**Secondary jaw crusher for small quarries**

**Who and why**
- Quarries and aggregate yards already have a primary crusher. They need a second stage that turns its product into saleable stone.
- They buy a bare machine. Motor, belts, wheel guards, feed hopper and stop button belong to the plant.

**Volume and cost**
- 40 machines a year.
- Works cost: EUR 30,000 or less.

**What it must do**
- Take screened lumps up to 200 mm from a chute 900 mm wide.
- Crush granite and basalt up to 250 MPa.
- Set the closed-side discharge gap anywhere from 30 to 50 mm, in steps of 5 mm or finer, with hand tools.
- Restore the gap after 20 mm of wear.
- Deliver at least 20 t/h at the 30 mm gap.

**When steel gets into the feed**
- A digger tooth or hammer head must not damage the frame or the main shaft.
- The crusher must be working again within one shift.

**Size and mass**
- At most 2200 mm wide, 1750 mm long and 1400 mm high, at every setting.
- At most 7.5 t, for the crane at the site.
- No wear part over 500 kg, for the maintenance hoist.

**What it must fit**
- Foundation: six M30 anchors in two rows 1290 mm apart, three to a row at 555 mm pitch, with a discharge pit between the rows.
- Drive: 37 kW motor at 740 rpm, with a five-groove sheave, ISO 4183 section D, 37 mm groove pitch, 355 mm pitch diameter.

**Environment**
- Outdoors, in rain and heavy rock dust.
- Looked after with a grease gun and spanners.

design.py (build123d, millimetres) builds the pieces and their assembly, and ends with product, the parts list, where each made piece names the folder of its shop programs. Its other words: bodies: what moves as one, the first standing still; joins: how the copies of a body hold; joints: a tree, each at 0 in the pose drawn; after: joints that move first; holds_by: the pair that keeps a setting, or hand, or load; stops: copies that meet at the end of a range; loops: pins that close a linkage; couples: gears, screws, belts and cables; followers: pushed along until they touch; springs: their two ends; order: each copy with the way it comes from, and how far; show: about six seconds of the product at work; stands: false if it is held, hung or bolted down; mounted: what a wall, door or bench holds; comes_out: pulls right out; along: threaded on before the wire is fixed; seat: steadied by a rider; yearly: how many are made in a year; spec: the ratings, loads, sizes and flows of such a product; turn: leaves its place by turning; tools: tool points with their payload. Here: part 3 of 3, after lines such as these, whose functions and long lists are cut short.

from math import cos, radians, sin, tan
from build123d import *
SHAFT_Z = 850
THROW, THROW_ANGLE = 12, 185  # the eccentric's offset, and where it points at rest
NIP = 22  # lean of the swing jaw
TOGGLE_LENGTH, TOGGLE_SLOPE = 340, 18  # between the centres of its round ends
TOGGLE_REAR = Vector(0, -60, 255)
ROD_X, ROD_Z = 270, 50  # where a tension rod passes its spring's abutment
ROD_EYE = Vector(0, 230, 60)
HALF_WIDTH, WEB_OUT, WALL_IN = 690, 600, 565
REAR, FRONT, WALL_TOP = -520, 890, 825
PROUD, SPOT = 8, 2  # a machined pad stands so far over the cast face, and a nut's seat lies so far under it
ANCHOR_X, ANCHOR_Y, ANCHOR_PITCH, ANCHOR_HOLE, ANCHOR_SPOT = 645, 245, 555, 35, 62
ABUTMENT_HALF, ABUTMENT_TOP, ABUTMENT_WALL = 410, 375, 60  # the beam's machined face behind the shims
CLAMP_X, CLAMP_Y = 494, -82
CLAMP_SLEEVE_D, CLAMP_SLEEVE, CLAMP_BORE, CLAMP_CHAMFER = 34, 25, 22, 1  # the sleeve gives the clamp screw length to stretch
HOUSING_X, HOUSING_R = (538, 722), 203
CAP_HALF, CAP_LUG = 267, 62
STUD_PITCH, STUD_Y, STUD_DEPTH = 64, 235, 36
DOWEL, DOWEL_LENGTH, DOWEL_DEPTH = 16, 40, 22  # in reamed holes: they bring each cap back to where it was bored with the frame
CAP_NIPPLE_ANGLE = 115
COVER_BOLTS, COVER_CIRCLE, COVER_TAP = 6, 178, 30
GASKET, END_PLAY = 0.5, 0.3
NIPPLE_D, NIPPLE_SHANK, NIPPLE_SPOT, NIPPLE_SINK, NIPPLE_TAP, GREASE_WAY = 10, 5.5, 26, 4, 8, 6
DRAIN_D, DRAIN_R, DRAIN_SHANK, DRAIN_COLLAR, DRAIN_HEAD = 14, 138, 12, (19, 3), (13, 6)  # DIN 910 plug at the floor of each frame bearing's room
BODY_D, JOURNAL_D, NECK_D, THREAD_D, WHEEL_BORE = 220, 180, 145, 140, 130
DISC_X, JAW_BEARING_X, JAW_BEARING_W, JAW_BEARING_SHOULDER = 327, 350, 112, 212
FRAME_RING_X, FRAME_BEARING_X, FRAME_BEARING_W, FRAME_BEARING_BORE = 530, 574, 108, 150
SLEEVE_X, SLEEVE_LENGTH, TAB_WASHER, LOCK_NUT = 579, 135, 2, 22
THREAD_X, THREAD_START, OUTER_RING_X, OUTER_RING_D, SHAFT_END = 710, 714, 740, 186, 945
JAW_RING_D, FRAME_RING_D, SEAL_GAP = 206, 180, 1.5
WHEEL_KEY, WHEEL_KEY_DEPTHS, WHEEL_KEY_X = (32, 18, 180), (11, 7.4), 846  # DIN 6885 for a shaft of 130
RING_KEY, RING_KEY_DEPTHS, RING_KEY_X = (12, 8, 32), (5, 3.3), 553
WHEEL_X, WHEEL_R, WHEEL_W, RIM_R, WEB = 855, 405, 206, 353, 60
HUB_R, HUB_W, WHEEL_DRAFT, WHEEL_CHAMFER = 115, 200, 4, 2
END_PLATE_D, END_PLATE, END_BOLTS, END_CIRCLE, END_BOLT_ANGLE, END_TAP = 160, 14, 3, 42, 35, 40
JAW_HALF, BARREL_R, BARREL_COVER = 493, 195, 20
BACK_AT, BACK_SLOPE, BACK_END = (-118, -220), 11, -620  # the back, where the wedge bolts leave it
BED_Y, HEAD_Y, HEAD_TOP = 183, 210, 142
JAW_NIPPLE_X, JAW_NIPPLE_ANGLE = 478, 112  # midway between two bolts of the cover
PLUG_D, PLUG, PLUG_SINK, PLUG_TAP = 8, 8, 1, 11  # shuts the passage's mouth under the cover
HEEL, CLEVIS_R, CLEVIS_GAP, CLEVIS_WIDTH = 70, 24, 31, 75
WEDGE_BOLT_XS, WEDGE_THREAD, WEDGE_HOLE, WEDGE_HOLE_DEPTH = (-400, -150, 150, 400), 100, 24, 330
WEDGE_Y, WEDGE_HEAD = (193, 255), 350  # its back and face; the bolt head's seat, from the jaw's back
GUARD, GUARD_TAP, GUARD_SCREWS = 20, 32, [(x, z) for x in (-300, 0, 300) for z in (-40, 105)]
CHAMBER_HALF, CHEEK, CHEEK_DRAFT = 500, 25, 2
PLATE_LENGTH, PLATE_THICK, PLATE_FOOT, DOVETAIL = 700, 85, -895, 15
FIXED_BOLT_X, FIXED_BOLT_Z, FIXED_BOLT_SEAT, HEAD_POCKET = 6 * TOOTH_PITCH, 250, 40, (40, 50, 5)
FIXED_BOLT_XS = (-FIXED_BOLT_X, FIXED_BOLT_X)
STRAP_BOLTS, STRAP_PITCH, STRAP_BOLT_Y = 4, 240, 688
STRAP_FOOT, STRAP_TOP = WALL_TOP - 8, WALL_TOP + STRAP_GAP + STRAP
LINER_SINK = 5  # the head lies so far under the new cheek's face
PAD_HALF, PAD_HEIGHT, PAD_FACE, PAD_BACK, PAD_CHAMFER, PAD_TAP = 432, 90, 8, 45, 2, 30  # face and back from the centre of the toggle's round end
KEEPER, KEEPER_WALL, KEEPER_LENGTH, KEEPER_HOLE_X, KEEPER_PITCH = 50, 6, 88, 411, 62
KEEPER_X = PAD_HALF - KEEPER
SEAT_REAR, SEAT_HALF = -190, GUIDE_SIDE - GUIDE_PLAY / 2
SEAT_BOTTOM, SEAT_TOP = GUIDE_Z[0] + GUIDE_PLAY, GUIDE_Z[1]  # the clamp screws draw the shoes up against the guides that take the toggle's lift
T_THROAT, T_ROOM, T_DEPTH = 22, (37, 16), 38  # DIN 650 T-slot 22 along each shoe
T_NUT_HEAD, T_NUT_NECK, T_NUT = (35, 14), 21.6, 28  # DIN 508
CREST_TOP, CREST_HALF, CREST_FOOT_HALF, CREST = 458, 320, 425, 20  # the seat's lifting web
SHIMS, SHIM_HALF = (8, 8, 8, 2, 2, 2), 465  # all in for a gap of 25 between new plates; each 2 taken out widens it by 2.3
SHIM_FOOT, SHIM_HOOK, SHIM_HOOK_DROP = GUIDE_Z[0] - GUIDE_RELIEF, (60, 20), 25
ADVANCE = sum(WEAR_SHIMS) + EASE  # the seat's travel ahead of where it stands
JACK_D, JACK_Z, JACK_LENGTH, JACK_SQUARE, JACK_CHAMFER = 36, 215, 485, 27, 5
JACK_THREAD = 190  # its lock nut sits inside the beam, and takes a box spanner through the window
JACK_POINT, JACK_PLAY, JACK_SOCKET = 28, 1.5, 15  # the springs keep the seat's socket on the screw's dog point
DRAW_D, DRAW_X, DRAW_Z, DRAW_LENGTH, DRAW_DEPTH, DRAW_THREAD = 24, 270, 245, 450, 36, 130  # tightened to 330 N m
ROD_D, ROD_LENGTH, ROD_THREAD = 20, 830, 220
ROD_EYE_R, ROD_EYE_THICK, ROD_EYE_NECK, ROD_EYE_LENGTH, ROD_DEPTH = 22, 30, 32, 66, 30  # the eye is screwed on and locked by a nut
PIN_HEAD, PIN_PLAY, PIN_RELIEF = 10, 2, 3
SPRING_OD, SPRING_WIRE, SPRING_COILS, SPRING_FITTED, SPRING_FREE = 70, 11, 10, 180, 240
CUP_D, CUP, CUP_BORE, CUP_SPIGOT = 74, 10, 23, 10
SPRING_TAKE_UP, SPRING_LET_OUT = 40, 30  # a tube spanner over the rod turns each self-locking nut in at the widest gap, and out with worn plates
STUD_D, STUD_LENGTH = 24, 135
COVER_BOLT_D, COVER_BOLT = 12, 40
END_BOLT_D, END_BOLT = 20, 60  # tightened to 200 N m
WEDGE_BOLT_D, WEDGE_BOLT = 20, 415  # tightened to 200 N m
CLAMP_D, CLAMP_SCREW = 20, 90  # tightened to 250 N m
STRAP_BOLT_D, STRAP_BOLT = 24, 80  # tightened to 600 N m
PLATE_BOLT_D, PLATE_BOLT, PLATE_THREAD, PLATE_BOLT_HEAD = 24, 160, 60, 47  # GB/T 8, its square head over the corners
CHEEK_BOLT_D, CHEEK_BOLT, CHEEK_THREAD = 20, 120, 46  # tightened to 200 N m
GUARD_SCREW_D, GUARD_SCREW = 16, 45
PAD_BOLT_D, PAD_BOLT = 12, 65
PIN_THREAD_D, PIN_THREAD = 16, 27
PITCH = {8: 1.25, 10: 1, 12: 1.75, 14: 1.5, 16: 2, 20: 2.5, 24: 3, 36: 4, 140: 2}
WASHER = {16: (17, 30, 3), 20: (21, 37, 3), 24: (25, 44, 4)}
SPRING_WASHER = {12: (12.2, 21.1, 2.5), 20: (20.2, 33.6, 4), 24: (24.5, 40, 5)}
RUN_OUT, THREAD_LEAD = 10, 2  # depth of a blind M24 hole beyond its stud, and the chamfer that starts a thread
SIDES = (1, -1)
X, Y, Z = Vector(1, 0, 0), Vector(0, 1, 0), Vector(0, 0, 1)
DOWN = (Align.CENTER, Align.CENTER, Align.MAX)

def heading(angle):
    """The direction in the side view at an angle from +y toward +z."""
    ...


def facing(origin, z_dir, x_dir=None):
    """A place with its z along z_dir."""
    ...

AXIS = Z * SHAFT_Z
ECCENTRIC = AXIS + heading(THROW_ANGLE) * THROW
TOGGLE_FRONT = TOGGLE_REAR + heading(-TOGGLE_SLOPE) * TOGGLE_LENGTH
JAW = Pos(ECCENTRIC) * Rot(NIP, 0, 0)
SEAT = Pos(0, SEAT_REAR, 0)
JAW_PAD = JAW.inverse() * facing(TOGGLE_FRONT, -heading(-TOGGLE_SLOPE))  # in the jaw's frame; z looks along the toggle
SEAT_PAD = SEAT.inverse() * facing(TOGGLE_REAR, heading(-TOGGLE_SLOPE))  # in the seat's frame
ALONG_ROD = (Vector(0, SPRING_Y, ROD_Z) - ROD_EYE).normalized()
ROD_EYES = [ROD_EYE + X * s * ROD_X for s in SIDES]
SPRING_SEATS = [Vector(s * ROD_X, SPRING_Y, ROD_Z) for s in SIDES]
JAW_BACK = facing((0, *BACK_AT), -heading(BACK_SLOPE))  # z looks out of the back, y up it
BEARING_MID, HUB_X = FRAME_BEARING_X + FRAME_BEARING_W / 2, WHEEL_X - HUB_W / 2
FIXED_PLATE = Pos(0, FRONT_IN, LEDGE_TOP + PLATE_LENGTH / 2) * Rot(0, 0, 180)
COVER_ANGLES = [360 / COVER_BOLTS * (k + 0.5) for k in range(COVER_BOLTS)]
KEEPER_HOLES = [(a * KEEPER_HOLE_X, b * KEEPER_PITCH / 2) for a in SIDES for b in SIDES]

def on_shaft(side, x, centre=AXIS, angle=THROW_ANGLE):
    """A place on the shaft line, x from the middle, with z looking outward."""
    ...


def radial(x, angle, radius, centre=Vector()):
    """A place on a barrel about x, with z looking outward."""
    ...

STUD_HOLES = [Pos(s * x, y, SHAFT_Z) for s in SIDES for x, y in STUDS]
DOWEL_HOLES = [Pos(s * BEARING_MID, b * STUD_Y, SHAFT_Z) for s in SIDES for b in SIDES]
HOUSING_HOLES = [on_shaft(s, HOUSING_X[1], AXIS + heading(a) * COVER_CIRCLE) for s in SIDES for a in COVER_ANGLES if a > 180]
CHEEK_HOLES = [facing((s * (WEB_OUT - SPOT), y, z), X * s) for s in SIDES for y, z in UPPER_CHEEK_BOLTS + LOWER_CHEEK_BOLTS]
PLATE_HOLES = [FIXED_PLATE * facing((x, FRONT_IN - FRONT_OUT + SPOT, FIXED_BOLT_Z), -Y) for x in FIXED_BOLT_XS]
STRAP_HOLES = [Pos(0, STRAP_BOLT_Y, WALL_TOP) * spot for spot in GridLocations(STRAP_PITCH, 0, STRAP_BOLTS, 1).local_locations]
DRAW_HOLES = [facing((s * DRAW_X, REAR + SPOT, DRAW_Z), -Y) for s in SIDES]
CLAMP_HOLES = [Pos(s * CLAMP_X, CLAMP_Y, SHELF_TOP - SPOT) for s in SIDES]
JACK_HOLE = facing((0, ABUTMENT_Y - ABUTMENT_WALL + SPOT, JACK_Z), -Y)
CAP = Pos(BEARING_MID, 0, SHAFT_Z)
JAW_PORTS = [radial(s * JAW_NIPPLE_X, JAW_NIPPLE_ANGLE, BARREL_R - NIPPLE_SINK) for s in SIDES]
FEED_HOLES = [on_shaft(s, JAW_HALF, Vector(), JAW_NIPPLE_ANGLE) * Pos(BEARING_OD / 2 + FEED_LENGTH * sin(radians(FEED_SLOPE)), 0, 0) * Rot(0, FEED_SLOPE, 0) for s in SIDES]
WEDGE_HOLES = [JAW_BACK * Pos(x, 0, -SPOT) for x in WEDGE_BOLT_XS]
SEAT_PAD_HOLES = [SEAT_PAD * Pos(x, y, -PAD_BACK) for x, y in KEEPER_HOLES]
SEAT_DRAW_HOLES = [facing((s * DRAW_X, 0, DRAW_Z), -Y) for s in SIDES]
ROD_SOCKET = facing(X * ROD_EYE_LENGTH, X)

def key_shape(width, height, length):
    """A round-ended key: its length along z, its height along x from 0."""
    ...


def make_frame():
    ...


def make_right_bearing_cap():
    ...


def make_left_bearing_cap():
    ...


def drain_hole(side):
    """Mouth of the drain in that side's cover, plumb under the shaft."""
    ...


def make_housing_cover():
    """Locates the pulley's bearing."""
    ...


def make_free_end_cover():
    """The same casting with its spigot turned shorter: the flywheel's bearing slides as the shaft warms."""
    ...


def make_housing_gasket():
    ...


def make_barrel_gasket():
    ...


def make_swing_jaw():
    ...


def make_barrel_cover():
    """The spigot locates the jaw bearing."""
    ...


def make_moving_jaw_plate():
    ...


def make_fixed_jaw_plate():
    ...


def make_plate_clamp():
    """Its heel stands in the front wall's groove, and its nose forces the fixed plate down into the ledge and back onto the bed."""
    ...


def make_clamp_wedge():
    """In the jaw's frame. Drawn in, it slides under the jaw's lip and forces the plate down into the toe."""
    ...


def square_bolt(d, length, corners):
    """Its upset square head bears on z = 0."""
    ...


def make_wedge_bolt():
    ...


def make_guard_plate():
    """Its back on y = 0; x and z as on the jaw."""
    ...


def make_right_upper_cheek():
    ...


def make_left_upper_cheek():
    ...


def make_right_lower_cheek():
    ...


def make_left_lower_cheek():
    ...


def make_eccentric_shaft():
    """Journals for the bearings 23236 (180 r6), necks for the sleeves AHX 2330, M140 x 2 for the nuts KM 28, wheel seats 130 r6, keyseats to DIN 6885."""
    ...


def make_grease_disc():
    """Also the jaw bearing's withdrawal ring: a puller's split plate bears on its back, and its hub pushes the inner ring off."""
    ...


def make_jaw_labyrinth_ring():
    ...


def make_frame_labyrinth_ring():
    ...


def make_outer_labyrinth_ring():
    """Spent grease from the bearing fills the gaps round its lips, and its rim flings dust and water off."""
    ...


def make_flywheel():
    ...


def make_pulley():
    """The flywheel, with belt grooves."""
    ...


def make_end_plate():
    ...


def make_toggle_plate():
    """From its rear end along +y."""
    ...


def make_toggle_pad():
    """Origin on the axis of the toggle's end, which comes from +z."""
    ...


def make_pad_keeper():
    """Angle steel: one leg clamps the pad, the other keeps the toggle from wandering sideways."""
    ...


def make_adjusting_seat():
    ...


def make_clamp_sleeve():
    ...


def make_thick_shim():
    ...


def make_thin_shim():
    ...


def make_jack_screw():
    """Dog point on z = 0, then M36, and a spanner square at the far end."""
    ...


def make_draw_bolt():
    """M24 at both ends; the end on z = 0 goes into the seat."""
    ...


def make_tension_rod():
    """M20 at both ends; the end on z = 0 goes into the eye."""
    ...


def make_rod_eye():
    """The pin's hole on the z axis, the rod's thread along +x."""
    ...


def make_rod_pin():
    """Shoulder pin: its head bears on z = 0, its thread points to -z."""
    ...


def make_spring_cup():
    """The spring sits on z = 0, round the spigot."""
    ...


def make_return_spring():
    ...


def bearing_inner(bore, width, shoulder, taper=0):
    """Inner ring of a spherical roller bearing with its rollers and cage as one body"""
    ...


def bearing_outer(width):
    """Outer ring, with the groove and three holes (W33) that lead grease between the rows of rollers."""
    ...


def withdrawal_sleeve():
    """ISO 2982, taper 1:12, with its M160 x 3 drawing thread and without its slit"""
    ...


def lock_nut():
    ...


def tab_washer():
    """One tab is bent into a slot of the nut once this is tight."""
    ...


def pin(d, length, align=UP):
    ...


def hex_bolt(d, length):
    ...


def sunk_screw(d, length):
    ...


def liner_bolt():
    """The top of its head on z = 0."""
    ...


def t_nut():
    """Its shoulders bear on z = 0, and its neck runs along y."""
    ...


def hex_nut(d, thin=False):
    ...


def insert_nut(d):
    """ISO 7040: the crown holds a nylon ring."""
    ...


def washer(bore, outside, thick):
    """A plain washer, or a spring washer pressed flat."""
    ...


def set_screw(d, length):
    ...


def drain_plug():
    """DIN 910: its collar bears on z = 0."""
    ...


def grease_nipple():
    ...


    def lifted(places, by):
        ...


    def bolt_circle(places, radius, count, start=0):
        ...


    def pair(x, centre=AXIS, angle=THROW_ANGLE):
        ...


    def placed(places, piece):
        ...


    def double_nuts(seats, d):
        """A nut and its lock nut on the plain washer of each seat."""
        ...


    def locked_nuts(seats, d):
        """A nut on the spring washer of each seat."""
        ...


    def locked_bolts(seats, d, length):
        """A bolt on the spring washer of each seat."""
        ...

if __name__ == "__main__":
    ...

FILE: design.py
    barrel_covers = pair(JAW_HALF + GASKET, ECCENTRIC, NIP + JAW_NIPPLE_ANGLE)
    housing_covers = pair(HOUSING_X[1] + GASKET, angle=0)
    barrel_bolts = bolt_circle(lifted(barrel_covers, BARREL_COVER), COVER_CIRCLE, COVER_BOLTS, COVER_ANGLES[0])
    housing_bolts = bolt_circle(pair(OUTER_RING_X, angle=0), COVER_CIRCLE, COVER_BOLTS, COVER_ANGLES[0])
    end_plates = pair(WHEEL_X + HUB_W / 2, angle=END_BOLT_ANGLE)
    end_bolts = bolt_circle(lifted(end_plates, END_PLATE), END_CIRCLE, END_BOLTS)
    cap_nuts = lifted(STUD_HOLES, CAP_LUG - SPOT)
    nipples = [*[JAW * port for port in JAW_PORTS], *[radial(s * BEARING_MID, CAP_NIPPLE_ANGLE, HOUSING_R - NIPPLE_SINK, AXIS) for s in SIDES]]
    wedge_bolts = [JAW * JAW_BACK * Pos(x, 0, -WEDGE_HEAD) * Rot(180, 0, 90) for x in WEDGE_BOLT_XS]
    wedge_nuts = [JAW * seat for seat in WEDGE_HOLES]
    plate_bolts = [FIXED_PLATE * facing((x, FIXED_BOLT_SEAT, FIXED_BOLT_Z), Y, Z) for x in FIXED_BOLT_XS]
    cheek_beds = [facing(X * s * (CHAMBER_HALF + CHEEK), X * -s, Y * -s) for s in SIDES]
    cheek_bolts = [place * Rot(180, 0, 0) for place in lifted(CHEEK_HOLES, CHAMBER_HALF + LINER_SINK + SPOT - WEB_OUT)]
    strap_bolts = lifted(STRAP_HOLES, STRAP_TOP - WALL_TOP)
    pads = [JAW * JAW_PAD, SEAT * SEAT_PAD]
    keepers = [pad * Rot(0, 0, turn) * Pos(KEEPER_X, 0, -PAD_FACE) for pad in pads for turn in (0, 180)]
    pad_bolts = [pad * Pos(x, y, KEEPER_WALL - PAD_FACE) for pad in pads for x, y in KEEPER_HOLES]
    shims = [facing((0, SEAT_REAR - sum(SHIMS[:k]), SHIM_FOOT), -Y) for k in range(len(SHIMS))]
    clamp_nuts = [Pos(s * CLAMP_X, CLAMP_Y, SEAT_TOP - T_DEPTH + T_ROOM[1]) for s in SIDES]
    rod_eyes = [facing(eye, ALONG_ROD) for eye in ROD_EYES]
    rod_pins = [facing(ROD_EYE + X * s * (ROD_X + CLEVIS_WIDTH / 2), X * s) for s in SIDES]
    pin_nuts = [place * Pos(0, 0, -CLEVIS_WIDTH - PIN_PLAY) * Rot(180, 0, 0) for place in rod_pins]
    springs = [facing(seat, ALONG_ROD) for seat in SPRING_SEATS]
    spring_nuts = lifted(springs, SPRING_FITTED + CUP)

    assembly = Compound(children=[
        Location() * make_frame(),  # Frame-1
        CAP * make_right_bearing_cap(),  # Right bearing cap-1
        Location((-BEARING_MID, 0, SHAFT_Z)) * make_left_bearing_cap(),  # Left bearing cap-1
        *placed(lifted(DOWEL_HOLES, -DOWEL_LENGTH / 2), pin(DOWEL, DOWEL_LENGTH)),  # Cap dowel
        *placed(lifted(STUD_HOLES, STUD_LENGTH - STUD_DEPTH), pin(STUD_D, STUD_LENGTH, DOWN)),  # Cap stud
        *placed(cap_nuts, washer(*SPRING_WASHER[STUD_D])),  # Cap washer
        *locked_nuts(cap_nuts, STUD_D),  # Cap nut
        *placed(lifted(housing_covers, -GASKET), make_housing_gasket()),  # Housing gasket
        housing_covers[0] * make_housing_cover(),  # Housing cover-1
        housing_covers[1] * make_free_end_cover(),  # Free end cover-1
        *placed(housing_bolts, washer(*SPRING_WASHER[COVER_BOLT_D])),  # Housing cover washer
        *locked_bolts(housing_bolts, COVER_BOLT_D, COVER_BOLT),  # Housing cover bolt
        *placed(nipples, grease_nipple()),  # Grease nipple
        *placed([cover * drain_hole(s) for cover, s in zip(housing_covers, SIDES)], drain_plug()),  # Drain plug

        FIXED_PLATE * make_fixed_jaw_plate(),  # Fixed jaw plate-1
        *placed(plate_bolts, square_bolt(PLATE_BOLT_D, PLATE_BOLT, PLATE_BOLT_HEAD)),  # Plate bolt
        *placed(PLATE_HOLES, washer(*WASHER[PLATE_BOLT_D])),  # Plate washer
        *double_nuts(PLATE_HOLES, PLATE_BOLT_D),  # Plate nut
        Location((0, STRAP_BOLT_Y, STRAP_TOP)) * make_plate_clamp(),  # Plate clamp-1
        *placed(strap_bolts, washer(*SPRING_WASHER[STRAP_BOLT_D])),  # Plate clamp washer
        *locked_bolts(strap_bolts, STRAP_BOLT_D, STRAP_BOLT),  # Plate clamp bolt
        cheek_beds[0] * make_right_upper_cheek(),  # Right upper cheek-1
        cheek_beds[0] * make_right_lower_cheek(),  # Right lower cheek-1
        cheek_beds[1] * make_left_upper_cheek(),  # Left upper cheek-1
        cheek_beds[1] * make_left_lower_cheek(),  # Left lower cheek-1
        *placed(cheek_bolts, liner_bolt()),  # Cheek bolt
        *placed(CHEEK_HOLES, washer(*SPRING_WASHER[CHEEK_BOLT_D])),  # Cheek washer
        *locked_nuts(CHEEK_HOLES, CHEEK_BOLT_D),  # Cheek nut

        on_shaft(1, 0) * make_eccentric_shaft(),  # Eccentric shaft-1
        *placed(pair(DISC_X, ECCENTRIC), make_grease_disc()),  # Grease disc
        *placed(pair(JAW_BEARING_X, ECCENTRIC), bearing_inner(JOURNAL_D, JAW_BEARING_W, JAW_BEARING_SHOULDER)),  # Jaw bearing inner
        *placed(pair(JAW_BEARING_X, ECCENTRIC), bearing_outer(JAW_BEARING_W)),  # Jaw bearing outer
        *placed(pair(JAW_BEARING_X + JAW_BEARING_W, ECCENTRIC), make_jaw_labyrinth_ring()),  # Jaw labyrinth ring
        *placed([p * Pos(NECK_D / 2 - RING_KEY_DEPTHS[0], 0, 0) for p in pair(RING_KEY_X)], key_shape(*RING_KEY)),  # Ring key
        *placed(pair(FRAME_RING_X), make_frame_labyrinth_ring()),  # Frame labyrinth ring
        *placed(pair(FRAME_BEARING_X), bearing_inner(FRAME_BEARING_BORE, FRAME_BEARING_W, FRAME_RING_D + 8, 1 / 12)),  # Frame bearing inner
        *placed(pair(FRAME_BEARING_X), bearing_outer(FRAME_BEARING_W)),  # Frame bearing outer
        *placed(pair(SLEEVE_X), withdrawal_sleeve()),  # Withdrawal sleeve
        *placed(pair(SLEEVE_X + SLEEVE_LENGTH), tab_washer()),  # Tab washer
        *placed(pair(SLEEVE_X + SLEEVE_LENGTH + TAB_WASHER), lock_nut()),  # Shaft nut
        *placed(pair(OUTER_RING_X), make_outer_labyrinth_ring()),  # Outer labyrinth ring
        *placed([p * Pos(WHEEL_BORE / 2 - WHEEL_KEY_DEPTHS[0], 0, 0) for p in pair(WHEEL_KEY_X)], key_shape(*WHEEL_KEY)),  # Wheel key
        on_shaft(1, WHEEL_X) * make_pulley(),  # Pulley-1
        on_shaft(1, -WHEEL_X) * make_flywheel(),  # Flywheel-1
        *placed(end_plates, make_end_plate()),  # End plate
        *placed(end_bolts, washer(*SPRING_WASHER[END_BOLT_D])),  # End washer
        *locked_bolts(end_bolts, END_BOLT_D, END_BOLT),  # End bolt

        JAW * make_swing_jaw(),  # Swing jaw-1
        *placed(lifted([JAW * mouth for mouth in FEED_HOLES], -PLUG_SINK), set_screw(PLUG_D, PLUG)),  # Grease plug
        *placed(lifted(barrel_covers, -GASKET), make_barrel_gasket()),  # Barrel gasket
        *placed(barrel_covers, make_barrel_cover()),  # Barrel cover
        *placed(barrel_bolts, washer(*SPRING_WASHER[COVER_BOLT_D])),  # Barrel cover washer
        *locked_bolts(barrel_bolts, COVER_BOLT_D, COVER_BOLT),  # Barrel cover bolt
        JAW * Location((0, BED_Y, PLATE_FOOT + PLATE_LENGTH / 2)) * make_moving_jaw_plate(),  # Moving jaw plate-1
        JAW * make_clamp_wedge(),  # Clamp wedge-1
        *placed(wedge_bolts, make_wedge_bolt()),  # Wedge bolt
        *placed(wedge_nuts, washer(*WASHER[WEDGE_BOLT_D])),  # Wedge washer
        *double_nuts(wedge_nuts, WEDGE_BOLT_D),  # Wedge nut
        JAW * Location((0, HEAD_Y, 0)) * make_guard_plate(),  # Guard plate-1
        *placed([JAW * facing((x, HEAD_Y + GUARD, z), Y) for x, z in GUARD_SCREWS], sunk_screw(GUARD_SCREW_D, GUARD_SCREW)),  # Guard screw

        Location(TOGGLE_REAR, (-TOGGLE_SLOPE, 0, 0)) * make_toggle_plate(),  # Toggle plate-1
        *placed(pads, make_toggle_pad()),  # Toggle pad
        *placed(keepers, make_pad_keeper()),  # Pad keeper
        *placed(pad_bolts, washer(*SPRING_WASHER[PAD_BOLT_D])),  # Pad washer
        *locked_bolts(pad_bolts, PAD_BOLT_D, PAD_BOLT),  # Pad bolt
        SEAT * make_adjusting_seat(),  # Adjusting seat-1
        *placed(shims[:SHIMS.count(max(SHIMS))], make_thick_shim()),  # Thick shim
        *placed(shims[SHIMS.count(max(SHIMS)):], make_thin_shim()),  # Thin shim
        facing((0, SEAT_REAR + JACK_SOCKET, JACK_Z), -Y) * make_jack_screw(),  # Jack screw-1
        JACK_HOLE * hex_nut(JACK_D, thin=True),  # Jack nut-1
        *placed(lifted([SEAT * mouth for mouth in SEAT_DRAW_HOLES], -DRAW_DEPTH), make_draw_bolt()),  # Draw bolt
        *placed(DRAW_HOLES, washer(*WASHER[DRAW_D])),  # Draw washer
        *double_nuts(DRAW_HOLES, DRAW_D),  # Draw nut
        *placed(CLAMP_HOLES, make_clamp_sleeve()),  # Clamp sleeve
        *placed(lifted(CLAMP_HOLES, CLAMP_SLEEVE), hex_bolt(CLAMP_D, CLAMP_SCREW)),  # Clamp screw
        *placed(clamp_nuts, t_nut()),  # Clamp nut

        *placed([place * Rot(0, -90, 0) for place in rod_eyes], make_rod_eye()),  # Rod eye
        *placed(lifted(rod_eyes, ROD_EYE_LENGTH - ROD_DEPTH), make_tension_rod()),  # Tension rod
        *placed([place * Rot(0, 0, 90) for place in lifted(rod_eyes, ROD_EYE_LENGTH)], hex_nut(ROD_D, thin=True)),  # Eye nut
        *placed(rod_pins, make_rod_pin()),  # Rod pin
        *placed(pin_nuts, washer(*WASHER[PIN_THREAD_D])),  # Pin washer
        *placed(lifted(pin_nuts, WASHER[PIN_THREAD_D][2]), insert_nut(PIN_THREAD_D)),  # Pin nut
        *placed(springs + [p * Rot(180, 0, 0) for p in lifted(springs, SPRING_FITTED)], make_spring_cup()),  # Spring cup
        *placed(springs, make_return_spring()),  # Return spring
        *placed(spring_nuts, insert_nut(ROD_D)),  # Spring nut
    ])


# ---- The product

YELLOW, RED, DARK_RED, BLACK = "#e8b000 paint", "#b5200f paint", "#7d1414 paint", "#17181a paint"
MANGANESE = "alloy steel 42CrMo4"


def made(name, material, finish, **more):
    return {name: {"folder": name.lower().replace(" ", "_"), "material": material, "finish": finish, **more}}


def bought(name, what, **more):
    return {name: {"bought": what, **more}}


def bought_spring_washer(name, d, finish="blackened steel"):
    return bought(name, f"spring lock washer DIN 127 B {d}", material="spring steel", finish=finish)


def thread(male, d, start, end):
    return {"male": male, "d": d, "pitch": PITCH[d], "from": list(start), "to": list(end)}


def tapped(mouths, d, depth):
    return [thread(False, d, mouth.position, (mouth * Pos(0, 0, -depth)).position) for mouth in mouths]


def copies(name, *numbers):
    return [f"{name}-{n}" for n in numbers]


def every(name, count=2):
    return copies(name, *range(1, count + 1))


def put(names, way, travel):
    return {"put": [names] if isinstance(names, str) else names, "from": list(way), "travel": travel}


def screwed(travel, d):
    """The degrees that give a travel on a thread."""
    return 360 * travel / PITCH[d]


def both_hands(value, *joints):
    return {f"{hand} {joint}": value for hand, _, _ in HANDS for joint in joints}


def from_each_end(travel, *names, each=1):
    """The same step from the pulley's end and from the flywheel's."""
    return [put([c for name in names for c in copies(name, *range(k * each + 1, (k + 1) * each + 1))], X * s, travel) for k, s in enumerate(SIDES)]


JAW_BEARING = "spherical roller bearing 23236 CC/C3W33, 180 x 320 x 112"
FRAME_BEARING = "spherical roller bearing 22330 CCK/W33, 150 x 320 x 108"
SHIM_COPIES = every("Thick shim", SHIMS.count(max(SHIMS))) + every("Thin shim", SHIMS.count(min(SHIMS)))
SHIM_LIFT = CREST_TOP - SHIM_FOOT + 5
CRUSHING_FORCE = 600_000  # an estimate, at the middle of the plates; it puts 580 kN on the toggle
HANDS = list(zip(("right", "left"), SIDES, (1, 2)))
TO_FACE, TO_TOGGLE, TO_BACK = heading(NIP), heading(-TOGGLE_SLOPE), -heading(NIP + BACK_SLOPE)
JACK_AHEAD, JACK_BACK = screwed(ADVANCE, JACK_D), screwed(sum(SHIMS), JACK_D)
DRAW_SLACK, DRAW_HOME = screwed(ADVANCE, DRAW_D), screwed(-sum(SHIMS), DRAW_D)
TAKE_UP, LET_OUT = screwed(-SPRING_TAKE_UP, ROD_D), screwed(SPRING_LET_OUT, ROD_D)
SLACKENED = {"jack nut": JACK_AHEAD, **both_hands(360, "clamp"), **both_hands(DRAW_SLACK, "lock nut", "draw nut"), **both_hands(LET_OUT / 2, "spring nut")}
SHIMS_OUT = {f"shim {k + 1}": SHIM_LIFT for k in range(len(SHIMS))}
WIDEST = {**SLACKENED, **SHIMS_OUT, "jack screw": JACK_BACK}
TIGHTENED = {"jack nut": -JACK_BACK, **both_hands(0, "clamp"), **both_hands(DRAW_HOME, "draw nut", "lock nut"), **both_hands(TAKE_UP, "spring nut")}


def nut_joint(name, on, at, axis, d, span, first=()):
    """A nut on its screw, from tight to slack at the widest gap."""
    after = {joint: value for joint, value in {**WIDEST, **dict(first)}.items() if joint != name}
    return {"name": name, "type": "screw", "on": on, "moves": name, "at": list(at), "axis": list(axis), "pitch": PITCH[d], "range": span, "after": after}


product = {
    "name": "Single-toggle jaw crusher 250 x 1000",
    "yearly": 40,
    "pieces": {
        **made("Frame", "cast steel", YELLOW, threads=[*tapped([JACK_HOLE], JACK_D, ABUTMENT_WALL - SPOT), *tapped(STUD_HOLES, STUD_D, STUD_DEPTH + RUN_OUT),
                                                       *tapped(STRAP_HOLES, STRAP_BOLT_D, STUD_DEPTH + RUN_OUT), *tapped(HOUSING_HOLES, COVER_BOLT_D, COVER_TAP)]),
        **made("Right bearing cap", "cast steel", YELLOW),
        **made("Left bearing cap", "cast steel", YELLOW),
        **made("Housing cover", "cast iron", YELLOW),
        **made("Free end cover", "cast iron", YELLOW),
        **made("Housing gasket", "card", "card"),
        **made("Fixed jaw plate", MANGANESE, DARK_RED),
        **made("Plate clamp", "steel C45", DARK_RED),
        **made("Moving jaw plate", MANGANESE, DARK_RED),
        **made("Right upper cheek", MANGANESE, DARK_RED),

        **made("Right lower cheek", MANGANESE, DARK_RED),
        **made("Left upper cheek", MANGANESE, DARK_RED),
        **made("Left lower cheek", MANGANESE, DARK_RED),
        **made("Eccentric shaft", "alloy steel 42CrMo4", "steel", threads=[thread(True, THREAD_D, (0, 0, s * THREAD_START), (0, 0, s * OUTER_RING_X)) for s in SIDES]),
        **made("Grease disc", "mild steel S235", "steel"),
        **made("Jaw labyrinth ring", "cast iron", YELLOW),
        **made("Frame labyrinth ring", "steel C45", "blackened steel"),
        **made("Outer labyrinth ring", "steel C45", "blackened steel"),
        **made("Pulley", "cast iron", BLACK, inside=DARK_RED),  # both wheels' webs and hubs are red too
        **made("Flywheel", "cast iron", BLACK, inside=DARK_RED),
        **made("End plate", "mild steel S235", BLACK),
        **made("Swing jaw", "cast steel", YELLOW, inside=DARK_RED),
        **made("Barrel cover", "cast iron", YELLOW),
        **made("Barrel gasket", "card", "card"),
        **made("Clamp wedge", "steel C45", DARK_RED),
        **made("Wedge bolt", "steel C45", "zinc steel", threads=[thread(True, WEDGE_BOLT_D, Z * (WEDGE_THREAD - WEDGE_BOLT), Z * -WEDGE_BOLT)]),
        **made("Guard plate", "wear steel 450 HB", YELLOW),
        **made("Toggle plate", "cast iron", DARK_RED),
        **made("Toggle pad", "alloy steel 42CrMo4", "blackened steel"),
        **made("Pad keeper", "mild steel S235", DARK_RED),
        **made("Adjusting seat", "cast steel", RED, threads=tapped(SEAT_DRAW_HOLES, DRAW_D, DRAW_DEPTH + RUN_OUT) + tapped(SEAT_PAD_HOLES, PAD_BOLT_D, PAD_TAP)),
        **made("Clamp sleeve", "steel C45", DARK_RED),
        **made("Thick shim", "mild steel S235", "blackened steel"),
        **made("Thin shim", "mild steel S235", "blackened steel"),
        **made("Jack screw", "steel C45", "blackened steel", threads=[thread(True, JACK_D, Z * (JACK_SOCKET + 8), Z * JACK_THREAD)]),
        **made("Draw bolt", "steel C45", "blackened steel", threads=[thread(True, DRAW_D, Z * 0, Z * DRAW_DEPTH), thread(True, DRAW_D, Z * (DRAW_LENGTH - DRAW_THREAD), Z * DRAW_LENGTH)]),
        **made("Tension rod", "steel C45", "blackened steel", threads=[thread(True, ROD_D, Z * 0, Z * 2 * ROD_DEPTH),
                                                                       thread(True, ROD_D, Z * (ROD_LENGTH - ROD_THREAD), Z * ROD_LENGTH)]),
        **made("Rod eye", "steel C45", "blackened steel", threads=tapped([ROD_SOCKET], ROD_D, ROD_DEPTH + 5)),
        **made("Rod pin", "steel C45", "blackened steel",
               threads=[thread(True, PIN_THREAD_D, *[Z * -(CLEVIS_WIDTH + PIN_PLAY + past) for past in (PIN_RELIEF, PIN_THREAD)])]),
        **made("Spring cup", "mild steel S235", "blackened steel"),
        **made("Return spring", "spring steel", "blackened steel"),
        **bought("Jaw bearing inner", JAW_BEARING, material="bearing steel 100Cr6", finish="steel", grams=24000),
        **bought("Jaw bearing outer", JAW_BEARING, material="bearing steel 100Cr6", finish="steel", grams=15000),
        **bought("Frame bearing inner", FRAME_BEARING, material="bearing steel 100Cr6", finish="steel", grams=27500),
        **bought("Frame bearing outer", FRAME_BEARING, material="bearing steel 100Cr6", finish="steel", grams=15000),
        **bought("Withdrawal sleeve", "withdrawal sleeve AHX 2330 G", material="steel C45", finish="steel", grams=2600),
        **bought("Tab washer", "tab washer MB 28", material="steel DC01", finish="steel", grams=110),
        **bought("Shaft nut", "lock nut KM 28, M140 x 2", material="steel C45", finish="steel", grams=1560, threads=[thread(False, THREAD_D, Z * 0, Z * LOCK_NUT)]),
        **bought("Wheel key", "parallel key DIN 6885 A 32 x 18 x 180", material="steel C45", finish="steel", grams=780),
        **bought("Ring key", "parallel key DIN 6885 A 12 x 8 x 32", material="steel C45", finish="steel", grams=22),
        **bought("Grease nipple", "grease nipple DIN 71412 A M10 x 1", material="steel C45", finish=YELLOW, grams=8, threads=[thread(True, NIPPLE_D, Z * 0, Z * -NIPPLE_SHANK)]),
        **bought("Drain plug", f"screw plug DIN 910 M{DRAIN_D} x {PITCH[DRAIN_D]}", material="steel C45", finish=YELLOW, grams=26, threads=[thread(True, DRAIN_D, Z * 0, Z * -DRAIN_SHANK)]),
        **bought("Grease plug", f"ISO4026 M{PLUG_D}x{PLUG}"),
        **bought("Cap dowel", f"ISO2338 {DOWEL}x{DOWEL_LENGTH}"),
        **bought("Cap stud", f"ROD M{STUD_D}x{STUD_LENGTH}", finish=YELLOW),
        **bought_spring_washer("Cap washer", STUD_D, YELLOW),
        **bought("Cap nut", f"ISO4032 M{STUD_D}", finish=YELLOW),
        **bought_spring_washer("Housing cover washer", COVER_BOLT_D, YELLOW),
        **bought("Housing cover bolt", f"ISO4017 M{COVER_BOLT_D}x{COVER_BOLT}", finish=YELLOW),
        **bought_spring_washer("Barrel cover washer", COVER_BOLT_D, YELLOW),
        **bought("Barrel cover bolt", f"ISO4017 M{COVER_BOLT_D}x{COVER_BOLT}", finish=YELLOW),
        **bought("Plate bolt", f"square head bolt GB/T 8 M{PLATE_BOLT_D} x {PLATE_BOLT}, class 8.8", material="steel C45", finish="zinc steel", grams=690,
                 threads=[thread(True, PLATE_BOLT_D, Z * (PLATE_THREAD - PLATE_BOLT), Z * -PLATE_BOLT)]),
        **bought("Plate washer", f"ISO7089 M{PLATE_BOLT_D}"),
        **bought("Plate nut", f"ISO4032 M{PLATE_BOLT_D}"),
        **bought_spring_washer("Plate clamp washer", STRAP_BOLT_D),
        **bought("Plate clamp bolt", f"ISO4017 M{STRAP_BOLT_D}x{STRAP_BOLT}"),
        **bought("Cheek bolt", f"liner bolt with square taper head M{CHEEK_BOLT_D} x {CHEEK_BOLT}, class 8.8", material="steel C45", finish="blackened steel", grams=380,
                 threads=[thread(True, CHEEK_BOLT_D, Z * (CHEEK_THREAD - CHEEK_BOLT), Z * -CHEEK_BOLT)]),
        **bought_spring_washer("Cheek washer", CHEEK_BOLT_D),
        **bought("Cheek nut", f"ISO4032 M{CHEEK_BOLT_D}"),
        **bought_spring_washer("End washer", END_BOLT_D, BLACK),
        **bought("End bolt", f"ISO4017 M{END_BOLT_D}x{END_BOLT}", finish=BLACK),
        **bought("Wedge washer", f"ISO7089 M{WEDGE_BOLT_D}"),
        **bought("Wedge nut", f"ISO4032 M{WEDGE_BOLT_D}"),
        **bought("Guard screw", f"ISO10642 M{GUARD_SCREW_D}x{GUARD_SCREW}"),
        **bought_spring_washer("Pad washer", PAD_BOLT_D),
        **bought("Pad bolt", f"ISO4017 M{PAD_BOLT_D}x{PAD_BOLT}"),
        **bought("Jack nut", f"ISO4035 M{JACK_D}", finish="blackened steel"),
        **bought("Draw washer", f"ISO7089 M{DRAW_D}", finish="blackened steel"),
        **bought("Draw nut", f"ISO4032 M{DRAW_D}", finish="blackened steel"),
        **bought("Clamp screw", f"ISO4017 M{CLAMP_D}x{CLAMP_SCREW}", finish=DARK_RED),
        **bought("Clamp nut", f"T-slot nut DIN 508 M{CLAMP_D} x {T_THROAT}", material="steel C45", finish="blackened steel", grams=150,
                 threads=[thread(False, CLAMP_D, Z * -T_NUT_HEAD[1], Z * (T_NUT - T_NUT_HEAD[1]))]),
        **bought("Eye nut", f"ISO4035 M{ROD_D}"),
        **bought("Pin washer", f"ISO7089 M{PIN_THREAD_D}"),
        **bought("Pin nut", f"ISO7040 M{PIN_THREAD_D}"),
        **bought("Spring nut", f"ISO7040 M{ROD_D}", finish="blackened steel"),
    },
    "bodies": {
        "frame": ["Frame-1"],
        "shaft": ["Eccentric shaft-1", "Pulley-1", "Flywheel-1", *every("End washer", 6), *every("End bolt", 6),
                  *[c for name in ("Grease disc", "Jaw bearing inner", "Jaw labyrinth ring", "Ring key", "Frame labyrinth ring", "Frame bearing inner", "Withdrawal sleeve",
                                   "Tab washer", "Shaft nut", "Outer labyrinth ring", "Wheel key", "End plate") for c in every(name)]],
        "jaw": ["Swing jaw-1", "Moving jaw plate-1", "Clamp wedge-1", "Guard plate-1", "Toggle pad-1", *every("Barrel cover bolt", 12), *every("Wedge bolt", 4),
                *every("Wedge washer", 4), *every("Wedge nut", 8), *every("Guard screw", 6), *every("Pad washer", 4), *every("Pad bolt", 4), *every("Barrel cover washer", 12),
                *[c for name in ("Jaw bearing outer", "Barrel gasket", "Barrel cover", "Grease nipple", "Grease plug", "Pad keeper", "Rod pin", "Pin washer", "Pin nut") for c in every(name)]],
        "toggle": ["Toggle plate-1"],
        "seat": ["Adjusting seat-1", "Toggle pad-2", *copies("Pad keeper", 3, 4), *copies("Pad washer", 5, 6, 7, 8), *copies("Pad bolt", 5, 6, 7, 8), *every("Draw bolt")],
        "jack screw": ["Jack screw-1"],
        "jack nut": ["Jack nut-1"],
        **{f"{hand} rod": [f"Tension rod-{n}", f"Rod eye-{n}", f"Eye nut-{n}"] for hand, _, n in HANDS},
        **{f"{hand} spring nut": [f"Spring nut-{n}"] for hand, _, n in HANDS},
        **{f"{hand} spring cup": [f"Spring cup-{n + 2}"] for hand, _, n in HANDS},
        **{f"{hand} draw nut": [f"Draw nut-{n}"] for hand, _, n in HANDS},
        **{f"{hand} lock nut": [f"Draw nut-{n + 2}"] for hand, _, n in HANDS},
        **{f"{hand} clamp nut": [f"Clamp nut-{n}"] for hand, _, n in HANDS},
        **{f"{hand} clamp": [f"Clamp screw-{n}"] for hand, _, n in HANDS},  # slackened, it lets nut and seat sink onto the lower guides
        **{f"shim {k + 1}": [name] for k, name in enumerate(SHIM_COPIES)},
    },
    "joins": [
        *[[name, "Eccentric shaft-1", "press"] for name in every("Jaw bearing inner")],  # shrunk on from hot oil
        *[[name, "Eccentric shaft-1", "press"] for name in ("Pulley-1", "Flywheel-1")],  # drawn on cold by studs in the shaft's ends, and pulled off by the webs' holes
        # Cap studs, guard screws and grease plugs are also set with thread locker
    ],
    "joints": [
        {"name": "shaft", "type": "hinge", "on": "frame", "moves": "shaft", "at": list(AXIS), "axis": list(X)},
        {"name": "setting", "type": "slide", "on": "frame", "moves": "seat", "at": [0, SEAT_REAR, DRAW_Z], "axis": list(-Y), "range": [-ADVANCE, sum(SHIMS)]},
        # The toggle's ends roll in open grooves, and springs and weight keep them there
        {"name": "toggle", "type": "hinge", "on": "seat", "moves": "toggle", "at": list(TOGGLE_REAR), "axis": list(X)},
        {"name": "jaw", "type": "hinge", "on": "toggle", "moves": "jaw", "at": list(TOGGLE_FRONT), "axis": list(X)},
        # The jack screw runs in the rear beam's thread and only pushes: its point is free to leave the seat's socket
        {"name": "jack screw", "type": "hinge", "on": "seat", "moves": "jack screw", "at": [0, SEAT_REAR + JACK_SOCKET / 2, JACK_Z], "axis": list(-Y),
         "range": [-JACK_AHEAD, JACK_BACK], "after": {**SLACKENED, **SHIMS_OUT}},
        nut_joint("jack nut", "jack screw", JACK_HOLE.position, -Y, JACK_D, [-JACK_BACK, JACK_AHEAD]),
        *[{"name": f"{hand} rod", "type": "hinge", "on": "jaw", "moves": f"{hand} rod", "at": list(ROD_EYES[n - 1]), "axis": list(X)} for hand, _, n in HANDS],
        *[nut_joint(f"{hand} spring nut", f"{hand} rod", SPRING_SEATS[n - 1] + ALONG_ROD * (SPRING_FITTED + CUP), ALONG_ROD, ROD_D, [TAKE_UP, LET_OUT], {"jack screw": JACK_BACK / 2})
          for hand, _, n in HANDS],
        *[{"name": f"{hand} spring cup", "type": "slide", "on": f"{hand} rod", "moves": f"{hand} spring cup", "at": list(SPRING_SEATS[n - 1] + ALONG_ROD * SPRING_FITTED),
           "axis": list(ALONG_ROD), "range": [-SPRING_TAKE_UP, SPRING_LET_OUT]} for hand, _, n in HANDS],
        *[nut_joint(f"{hand} draw nut", "seat", (s * DRAW_X, REAR, DRAW_Z), -Y, DRAW_D, [DRAW_HOME, DRAW_SLACK]) for hand, s, _ in HANDS],
        *[nut_joint(f"{hand} lock nut", "seat", (s * DRAW_X, REAR, DRAW_Z), -Y, DRAW_D, [DRAW_HOME, DRAW_SLACK], {f"{hand} draw nut": DRAW_HOME}) for hand, s, _ in HANDS],
        *[{"name": f"{hand} clamp nut", "type": "slide", "on": "seat", "moves": f"{hand} clamp nut", "at": [s * CLAMP_X, CLAMP_Y, SEAT_TOP - T_DEPTH + T_ROOM[1]], "axis": list(Y),
           "range": [-ADVANCE, sum(SHIMS)]} for hand, s, _ in HANDS],
        *[{"name": f"{hand} clamp", "type": "screw", "on": f"{hand} clamp nut", "moves": f"{hand} clamp", "at": [s * CLAMP_X, CLAMP_Y, SEAT_TOP], "axis": list(Z), "pitch": PITCH[CLAMP_D],
           "range": [0, 360]} for hand, s, _ in HANDS],
        *[{"name": f"shim {k + 1}", "type": "slide", "on": "frame", "moves": f"shim {k + 1}", "at": [0, SEAT_REAR - sum(SHIMS[:k]), DRAW_Z], "axis": list(Z),
           "range": [0, SHIM_LIFT], "comes_out": True, "holds_by": "hand", "after": SLACKENED} for k in range(len(SHIMS))],
    ],
    "stops": [{"joint": "setting", "at": sum(SHIMS), "between": ["Adjusting seat-1", "Frame-1"]}],
    "loops": [
        {"between": ["jaw", "shaft"], "at": list(ECCENTRIC), "axis": list(X)},
        # Each rod slides and rocks in the bore of its inner spring cup
        *[{"between": [f"{hand} rod", "frame"], "type": "slot", "at": list(SPRING_SEATS[n - 1]), "axis": list(X), "along": list(ALONG_ROD)} for hand, _, n in HANDS],
        # Each clamp screw rises and turns in its sleeve, and holds its nut back while the seat's T-slot runs past
        *[{"between": ["frame", f"{hand} clamp"], "type": "slot", "at": list(CLAMP_HOLES[n - 1].position + Z * CLAMP_SLEEVE / 2), "axis": list(X), "along": list(Z)}
          for hand, _, n in HANDS],
    ],
    "couples": [{"follows": "setting", "drive": "jack screw", "ratio": PITCH[JACK_D] / 360, "between": ["Frame-1", "Jack screw-1"]}],  # the rear beam is its nut
    "followers": [{"joint": f"{hand} spring cup", "between": [f"Spring cup-{n + 2}", f"Spring nut-{n}"], "toward": 1} for hand, _, n in HANDS],
    "springs": [{"copy": f"Return spring-{n}", "from": ["frame", list(SPRING_SEATS[n - 1])], "to": [f"{hand} spring cup", list(SPRING_SEATS[n - 1] + ALONG_ROD * SPRING_FITTED)]}
                for hand, _, n in HANDS],
    # No circuits: the 37 kW motor, its five belts and the wheel guards belong to the plant and stand on its foundation.
    "tools": [{"on": "Moving jaw plate-1", "at": list((JAW * Pos(0, BED_Y + PLATE_THICK, PLATE_FOOT + PLATE_LENGTH / 2)).position), "payload_kg": 150}],  # a chamber full of rock
    "stands": False,
    "mounted": ["Frame-1"],  # anchored to its foundation in service
    "order": [
        {"put": ["Frame-1"]},
        put(every("Cap dowel", 4), Z, 40),
        {"group": "seat", "steps": [
            {"put": ["Adjusting seat-1"]},
            put("Toggle pad-2", TO_TOGGLE, 150),
            put(copies("Pad keeper", 3, 4), TO_TOGGLE, 120),
            put(copies("Pad washer", 5, 6, 7, 8), TO_TOGGLE, 120),
            put(copies("Pad bolt", 5, 6, 7, 8), TO_TOGGLE, 120)]},
        {"put": ["@seat"], "path": [[0, 245, 0], [0, 0, 900]]},
        {"group": "jack", "steps": [{"put": ["Jack screw-1"]}, put("Jack nut-1", Y, 130)]},
        put("@jack", -Y, 400),
        put(every("Draw bolt"), -Y, 400),
        *[put(name, Z, 400) for name in SHIM_COPIES],
        put(every("Draw washer"), -Y, 100),
        put(every("Draw nut"), -Y, 100),
        put(copies("Draw nut", 3, 4), -Y, 100),
        put(every("Clamp nut"), Y, 160),
        put(every("Clamp sleeve"), Z, 60),
        put(every("Clamp screw"), Z, 100),
        # The cheeks go into the empty frame; in service their bolts are reached with the fixed plate lifted out
        put(["Right lower cheek-1", "Left lower cheek-1"], Z, 800),
        put(["Right upper cheek-1", "Left upper cheek-1"], Z, 450),
        *[put(copies("Cheek bolt", *range(5 * n - 4, 5 * n + 1)), X * -s, 150) for _, s, n in HANDS],
        *from_each_end(50, "Cheek washer", each=5),
        *from_each_end(50, "Cheek nut", each=5),
        {"group": "shaft", "steps": [
            {"put": ["Eccentric shaft-1"]},
            *from_each_end(650, "Grease disc"),
            *from_each_end(650, "Jaw bearing inner", "Jaw bearing outer")]},
        {"group": "jaw", "steps": [
            {"put": ["Swing jaw-1"]},
            *[put(name, Plane(JAW * mouth).z_dir, 20) for name, mouth in zip(every("Grease plug"), FEED_HOLES)],
            put("@shaft", X, 1500),  # lowered into the jaw, which stands on its end; the first bearing is in its seat before the second meets the mouth
            *from_each_end(500, "Barrel gasket"),
            *from_each_end(500, "Barrel cover"),
            *from_each_end(60, "Barrel cover washer", each=COVER_BOLTS),
            *from_each_end(60, "Barrel cover bolt", each=COVER_BOLTS),
            put(every("Grease nipple"), heading(NIP + JAW_NIPPLE_ANGLE), 30),
            *from_each_end(500, "Jaw labyrinth ring"),
            put(every("Ring key"), heading(THROW_ANGLE), 30),
            *from_each_end(450, "Frame labyrinth ring"),
            *from_each_end(400, "Frame bearing inner", "Frame bearing outer"),
            *from_each_end(400, "Withdrawal sleeve"),
            *from_each_end(260, "Tab washer"),
            *from_each_end(260, "Shaft nut"),
            {"put": ["Moving jaw plate-1"], "path": [list(heading(NIP + 90) * 20), list(TO_FACE * 120)]},
            put("Clamp wedge-1", TO_FACE, 100),
            put(every("Wedge bolt", 4), -TO_BACK, 480),
            put(every("Wedge washer", 4), TO_BACK, 100),
            put(every("Wedge nut", 4), TO_BACK, 100),
            put(copies("Wedge nut", 5, 6, 7, 8), TO_BACK, 100),
            put("Guard plate-1", TO_FACE, 80),
            put(every("Guard screw", 6), TO_FACE, 60),
            put("Toggle pad-1", -TO_TOGGLE, 150),
            put(every("Pad keeper"), -TO_TOGGLE, 120),
            put(every("Pad washer", 4), -TO_TOGGLE, 120),
            put(every("Pad bolt", 4), -TO_TOGGLE, 120),
            put("Toggle plate-1", -TO_TOGGLE, 150)]},  # tied to the jaw for the lift; a spare goes in from the rear, with the seat drawn back
        {**put("@jaw", Z, 1000), "turn": {"at": list(AXIS), "axis": list(X), "angle": 6}},  # lowered with its foot pulled forward, then let back until the toggle seats
        put(every("Cap stud", 8), Z, 60),
        put(["Right bearing cap-1", "Left bearing cap-1"], Z, 250),
        put(every("Cap washer", 8), Z, 60),
        put(every("Cap nut", 8), Z, 60),
        put(copies("Grease nipple", 3, 4), heading(CAP_NIPPLE_ANGLE), 30),
        *from_each_end(280, "Housing gasket"),
        put("Housing cover-1", X, 280),
        put("Free end cover-1", -X, 280),
        *from_each_end(60, "Housing cover washer", each=COVER_BOLTS),
        *from_each_end(60, "Housing cover bolt", each=COVER_BOLTS),
        *from_each_end(30, "Drain plug"),
        *from_each_end(250, "Outer labyrinth ring"),  # its grooves packed with grease
        put("Fixed jaw plate-1", Z, 800),
        put("Plate clamp-1", Z, 100),
        put(every("Plate clamp washer", STRAP_BOLTS), Z, 40),
        put(every("Plate clamp bolt", STRAP_BOLTS), Z, 100),
        {"put": every("Plate bolt"), "path": [[0, -215, 0], [0, 0, 500]]},
        put(every("Plate washer"), Y, 200),
        put(every("Plate nut"), Y, 200),
        put(copies("Plate nut", 3, 4), Y, 200),
        *[{"group": f"{hand} rod", "steps": [{"put": [f"Tension rod-{n}"]}, put(f"Eye nut-{n}", -ALONG_ROD, 60), put(f"Rod eye-{n}", -ALONG_ROD, 60)]} for hand, _, n in HANDS],
        *[put(f"@{hand} rod", ALONG_ROD, 800) for hand, _, _ in HANDS],
        *from_each_end(108, "Rod pin"),
        *[put(f"{name}-{n}", X * -s, 40) for _, s, n in HANDS for name in ("Pin washer", "Pin nut")],
        put(every("Spring cup"), ALONG_ROD, 380),
        put(every("Return spring"), ALONG_ROD, 380),
        put(copies("Spring cup", 3, 4), ALONG_ROD, 200),
        put(every("Spring nut"), ALONG_ROD, 180),
        put(every("Wheel key"), heading(THROW_ANGLE), 40),
        put("Pulley-1", X, 230),
        put("Flywheel-1", -X, 230),
        *from_each_end(40, "End plate"),
        *from_each_end(40, "End washer", each=3),
        *from_each_end(70, "End bolt", each=3),
    ],
    "show": [
        {"move": {"shaft": -720}, "seconds": 2.8, "steady": True},
        {"move": SLACKENED, "seconds": 0.5},
        {"move": SHIMS_OUT, "seconds": 0.5},
        {"move": {"jack screw": JACK_BACK}, "seconds": 1},
        {"move": TIGHTENED, "seconds": 0.6},
        {"move": {"shaft": -1080}, "seconds": 1.4, "steady": True},
    ],
    "spec": {
        "size": [1970, 1550, 1255],
        "grams": 6_500_000,
        "watts": 37_000,  # at the pulley, 330 rpm
        "mates": [["Pulley-1", "V pulley D"], ["Frame-1", f"holes {ANCHOR_PITCH}"]],
        "work": [{"drive": "shaft", "by": "motor", "out": "toggle", "travel": 5, "rated": 1_070_000},
                 {"drive": "jack screw", "by": "arm", "out": "setting", "travel": sum(SHIMS)}],  # through a spanner 450 long
        "loads": [{"on": "Fixed jaw plate-1", "newtons": CRUSHING_FORCE, "way": list(Y)},
                  {"on": "Moving jaw plate-1", "newtons": CRUSHING_FORCE, "way": list(-TO_FACE)},
                  {"joint": "shaft", "newton_metres": 1070}],  # from the belts; in a full stroke the wheels bring it to 4800 at the eccentric
    },
}
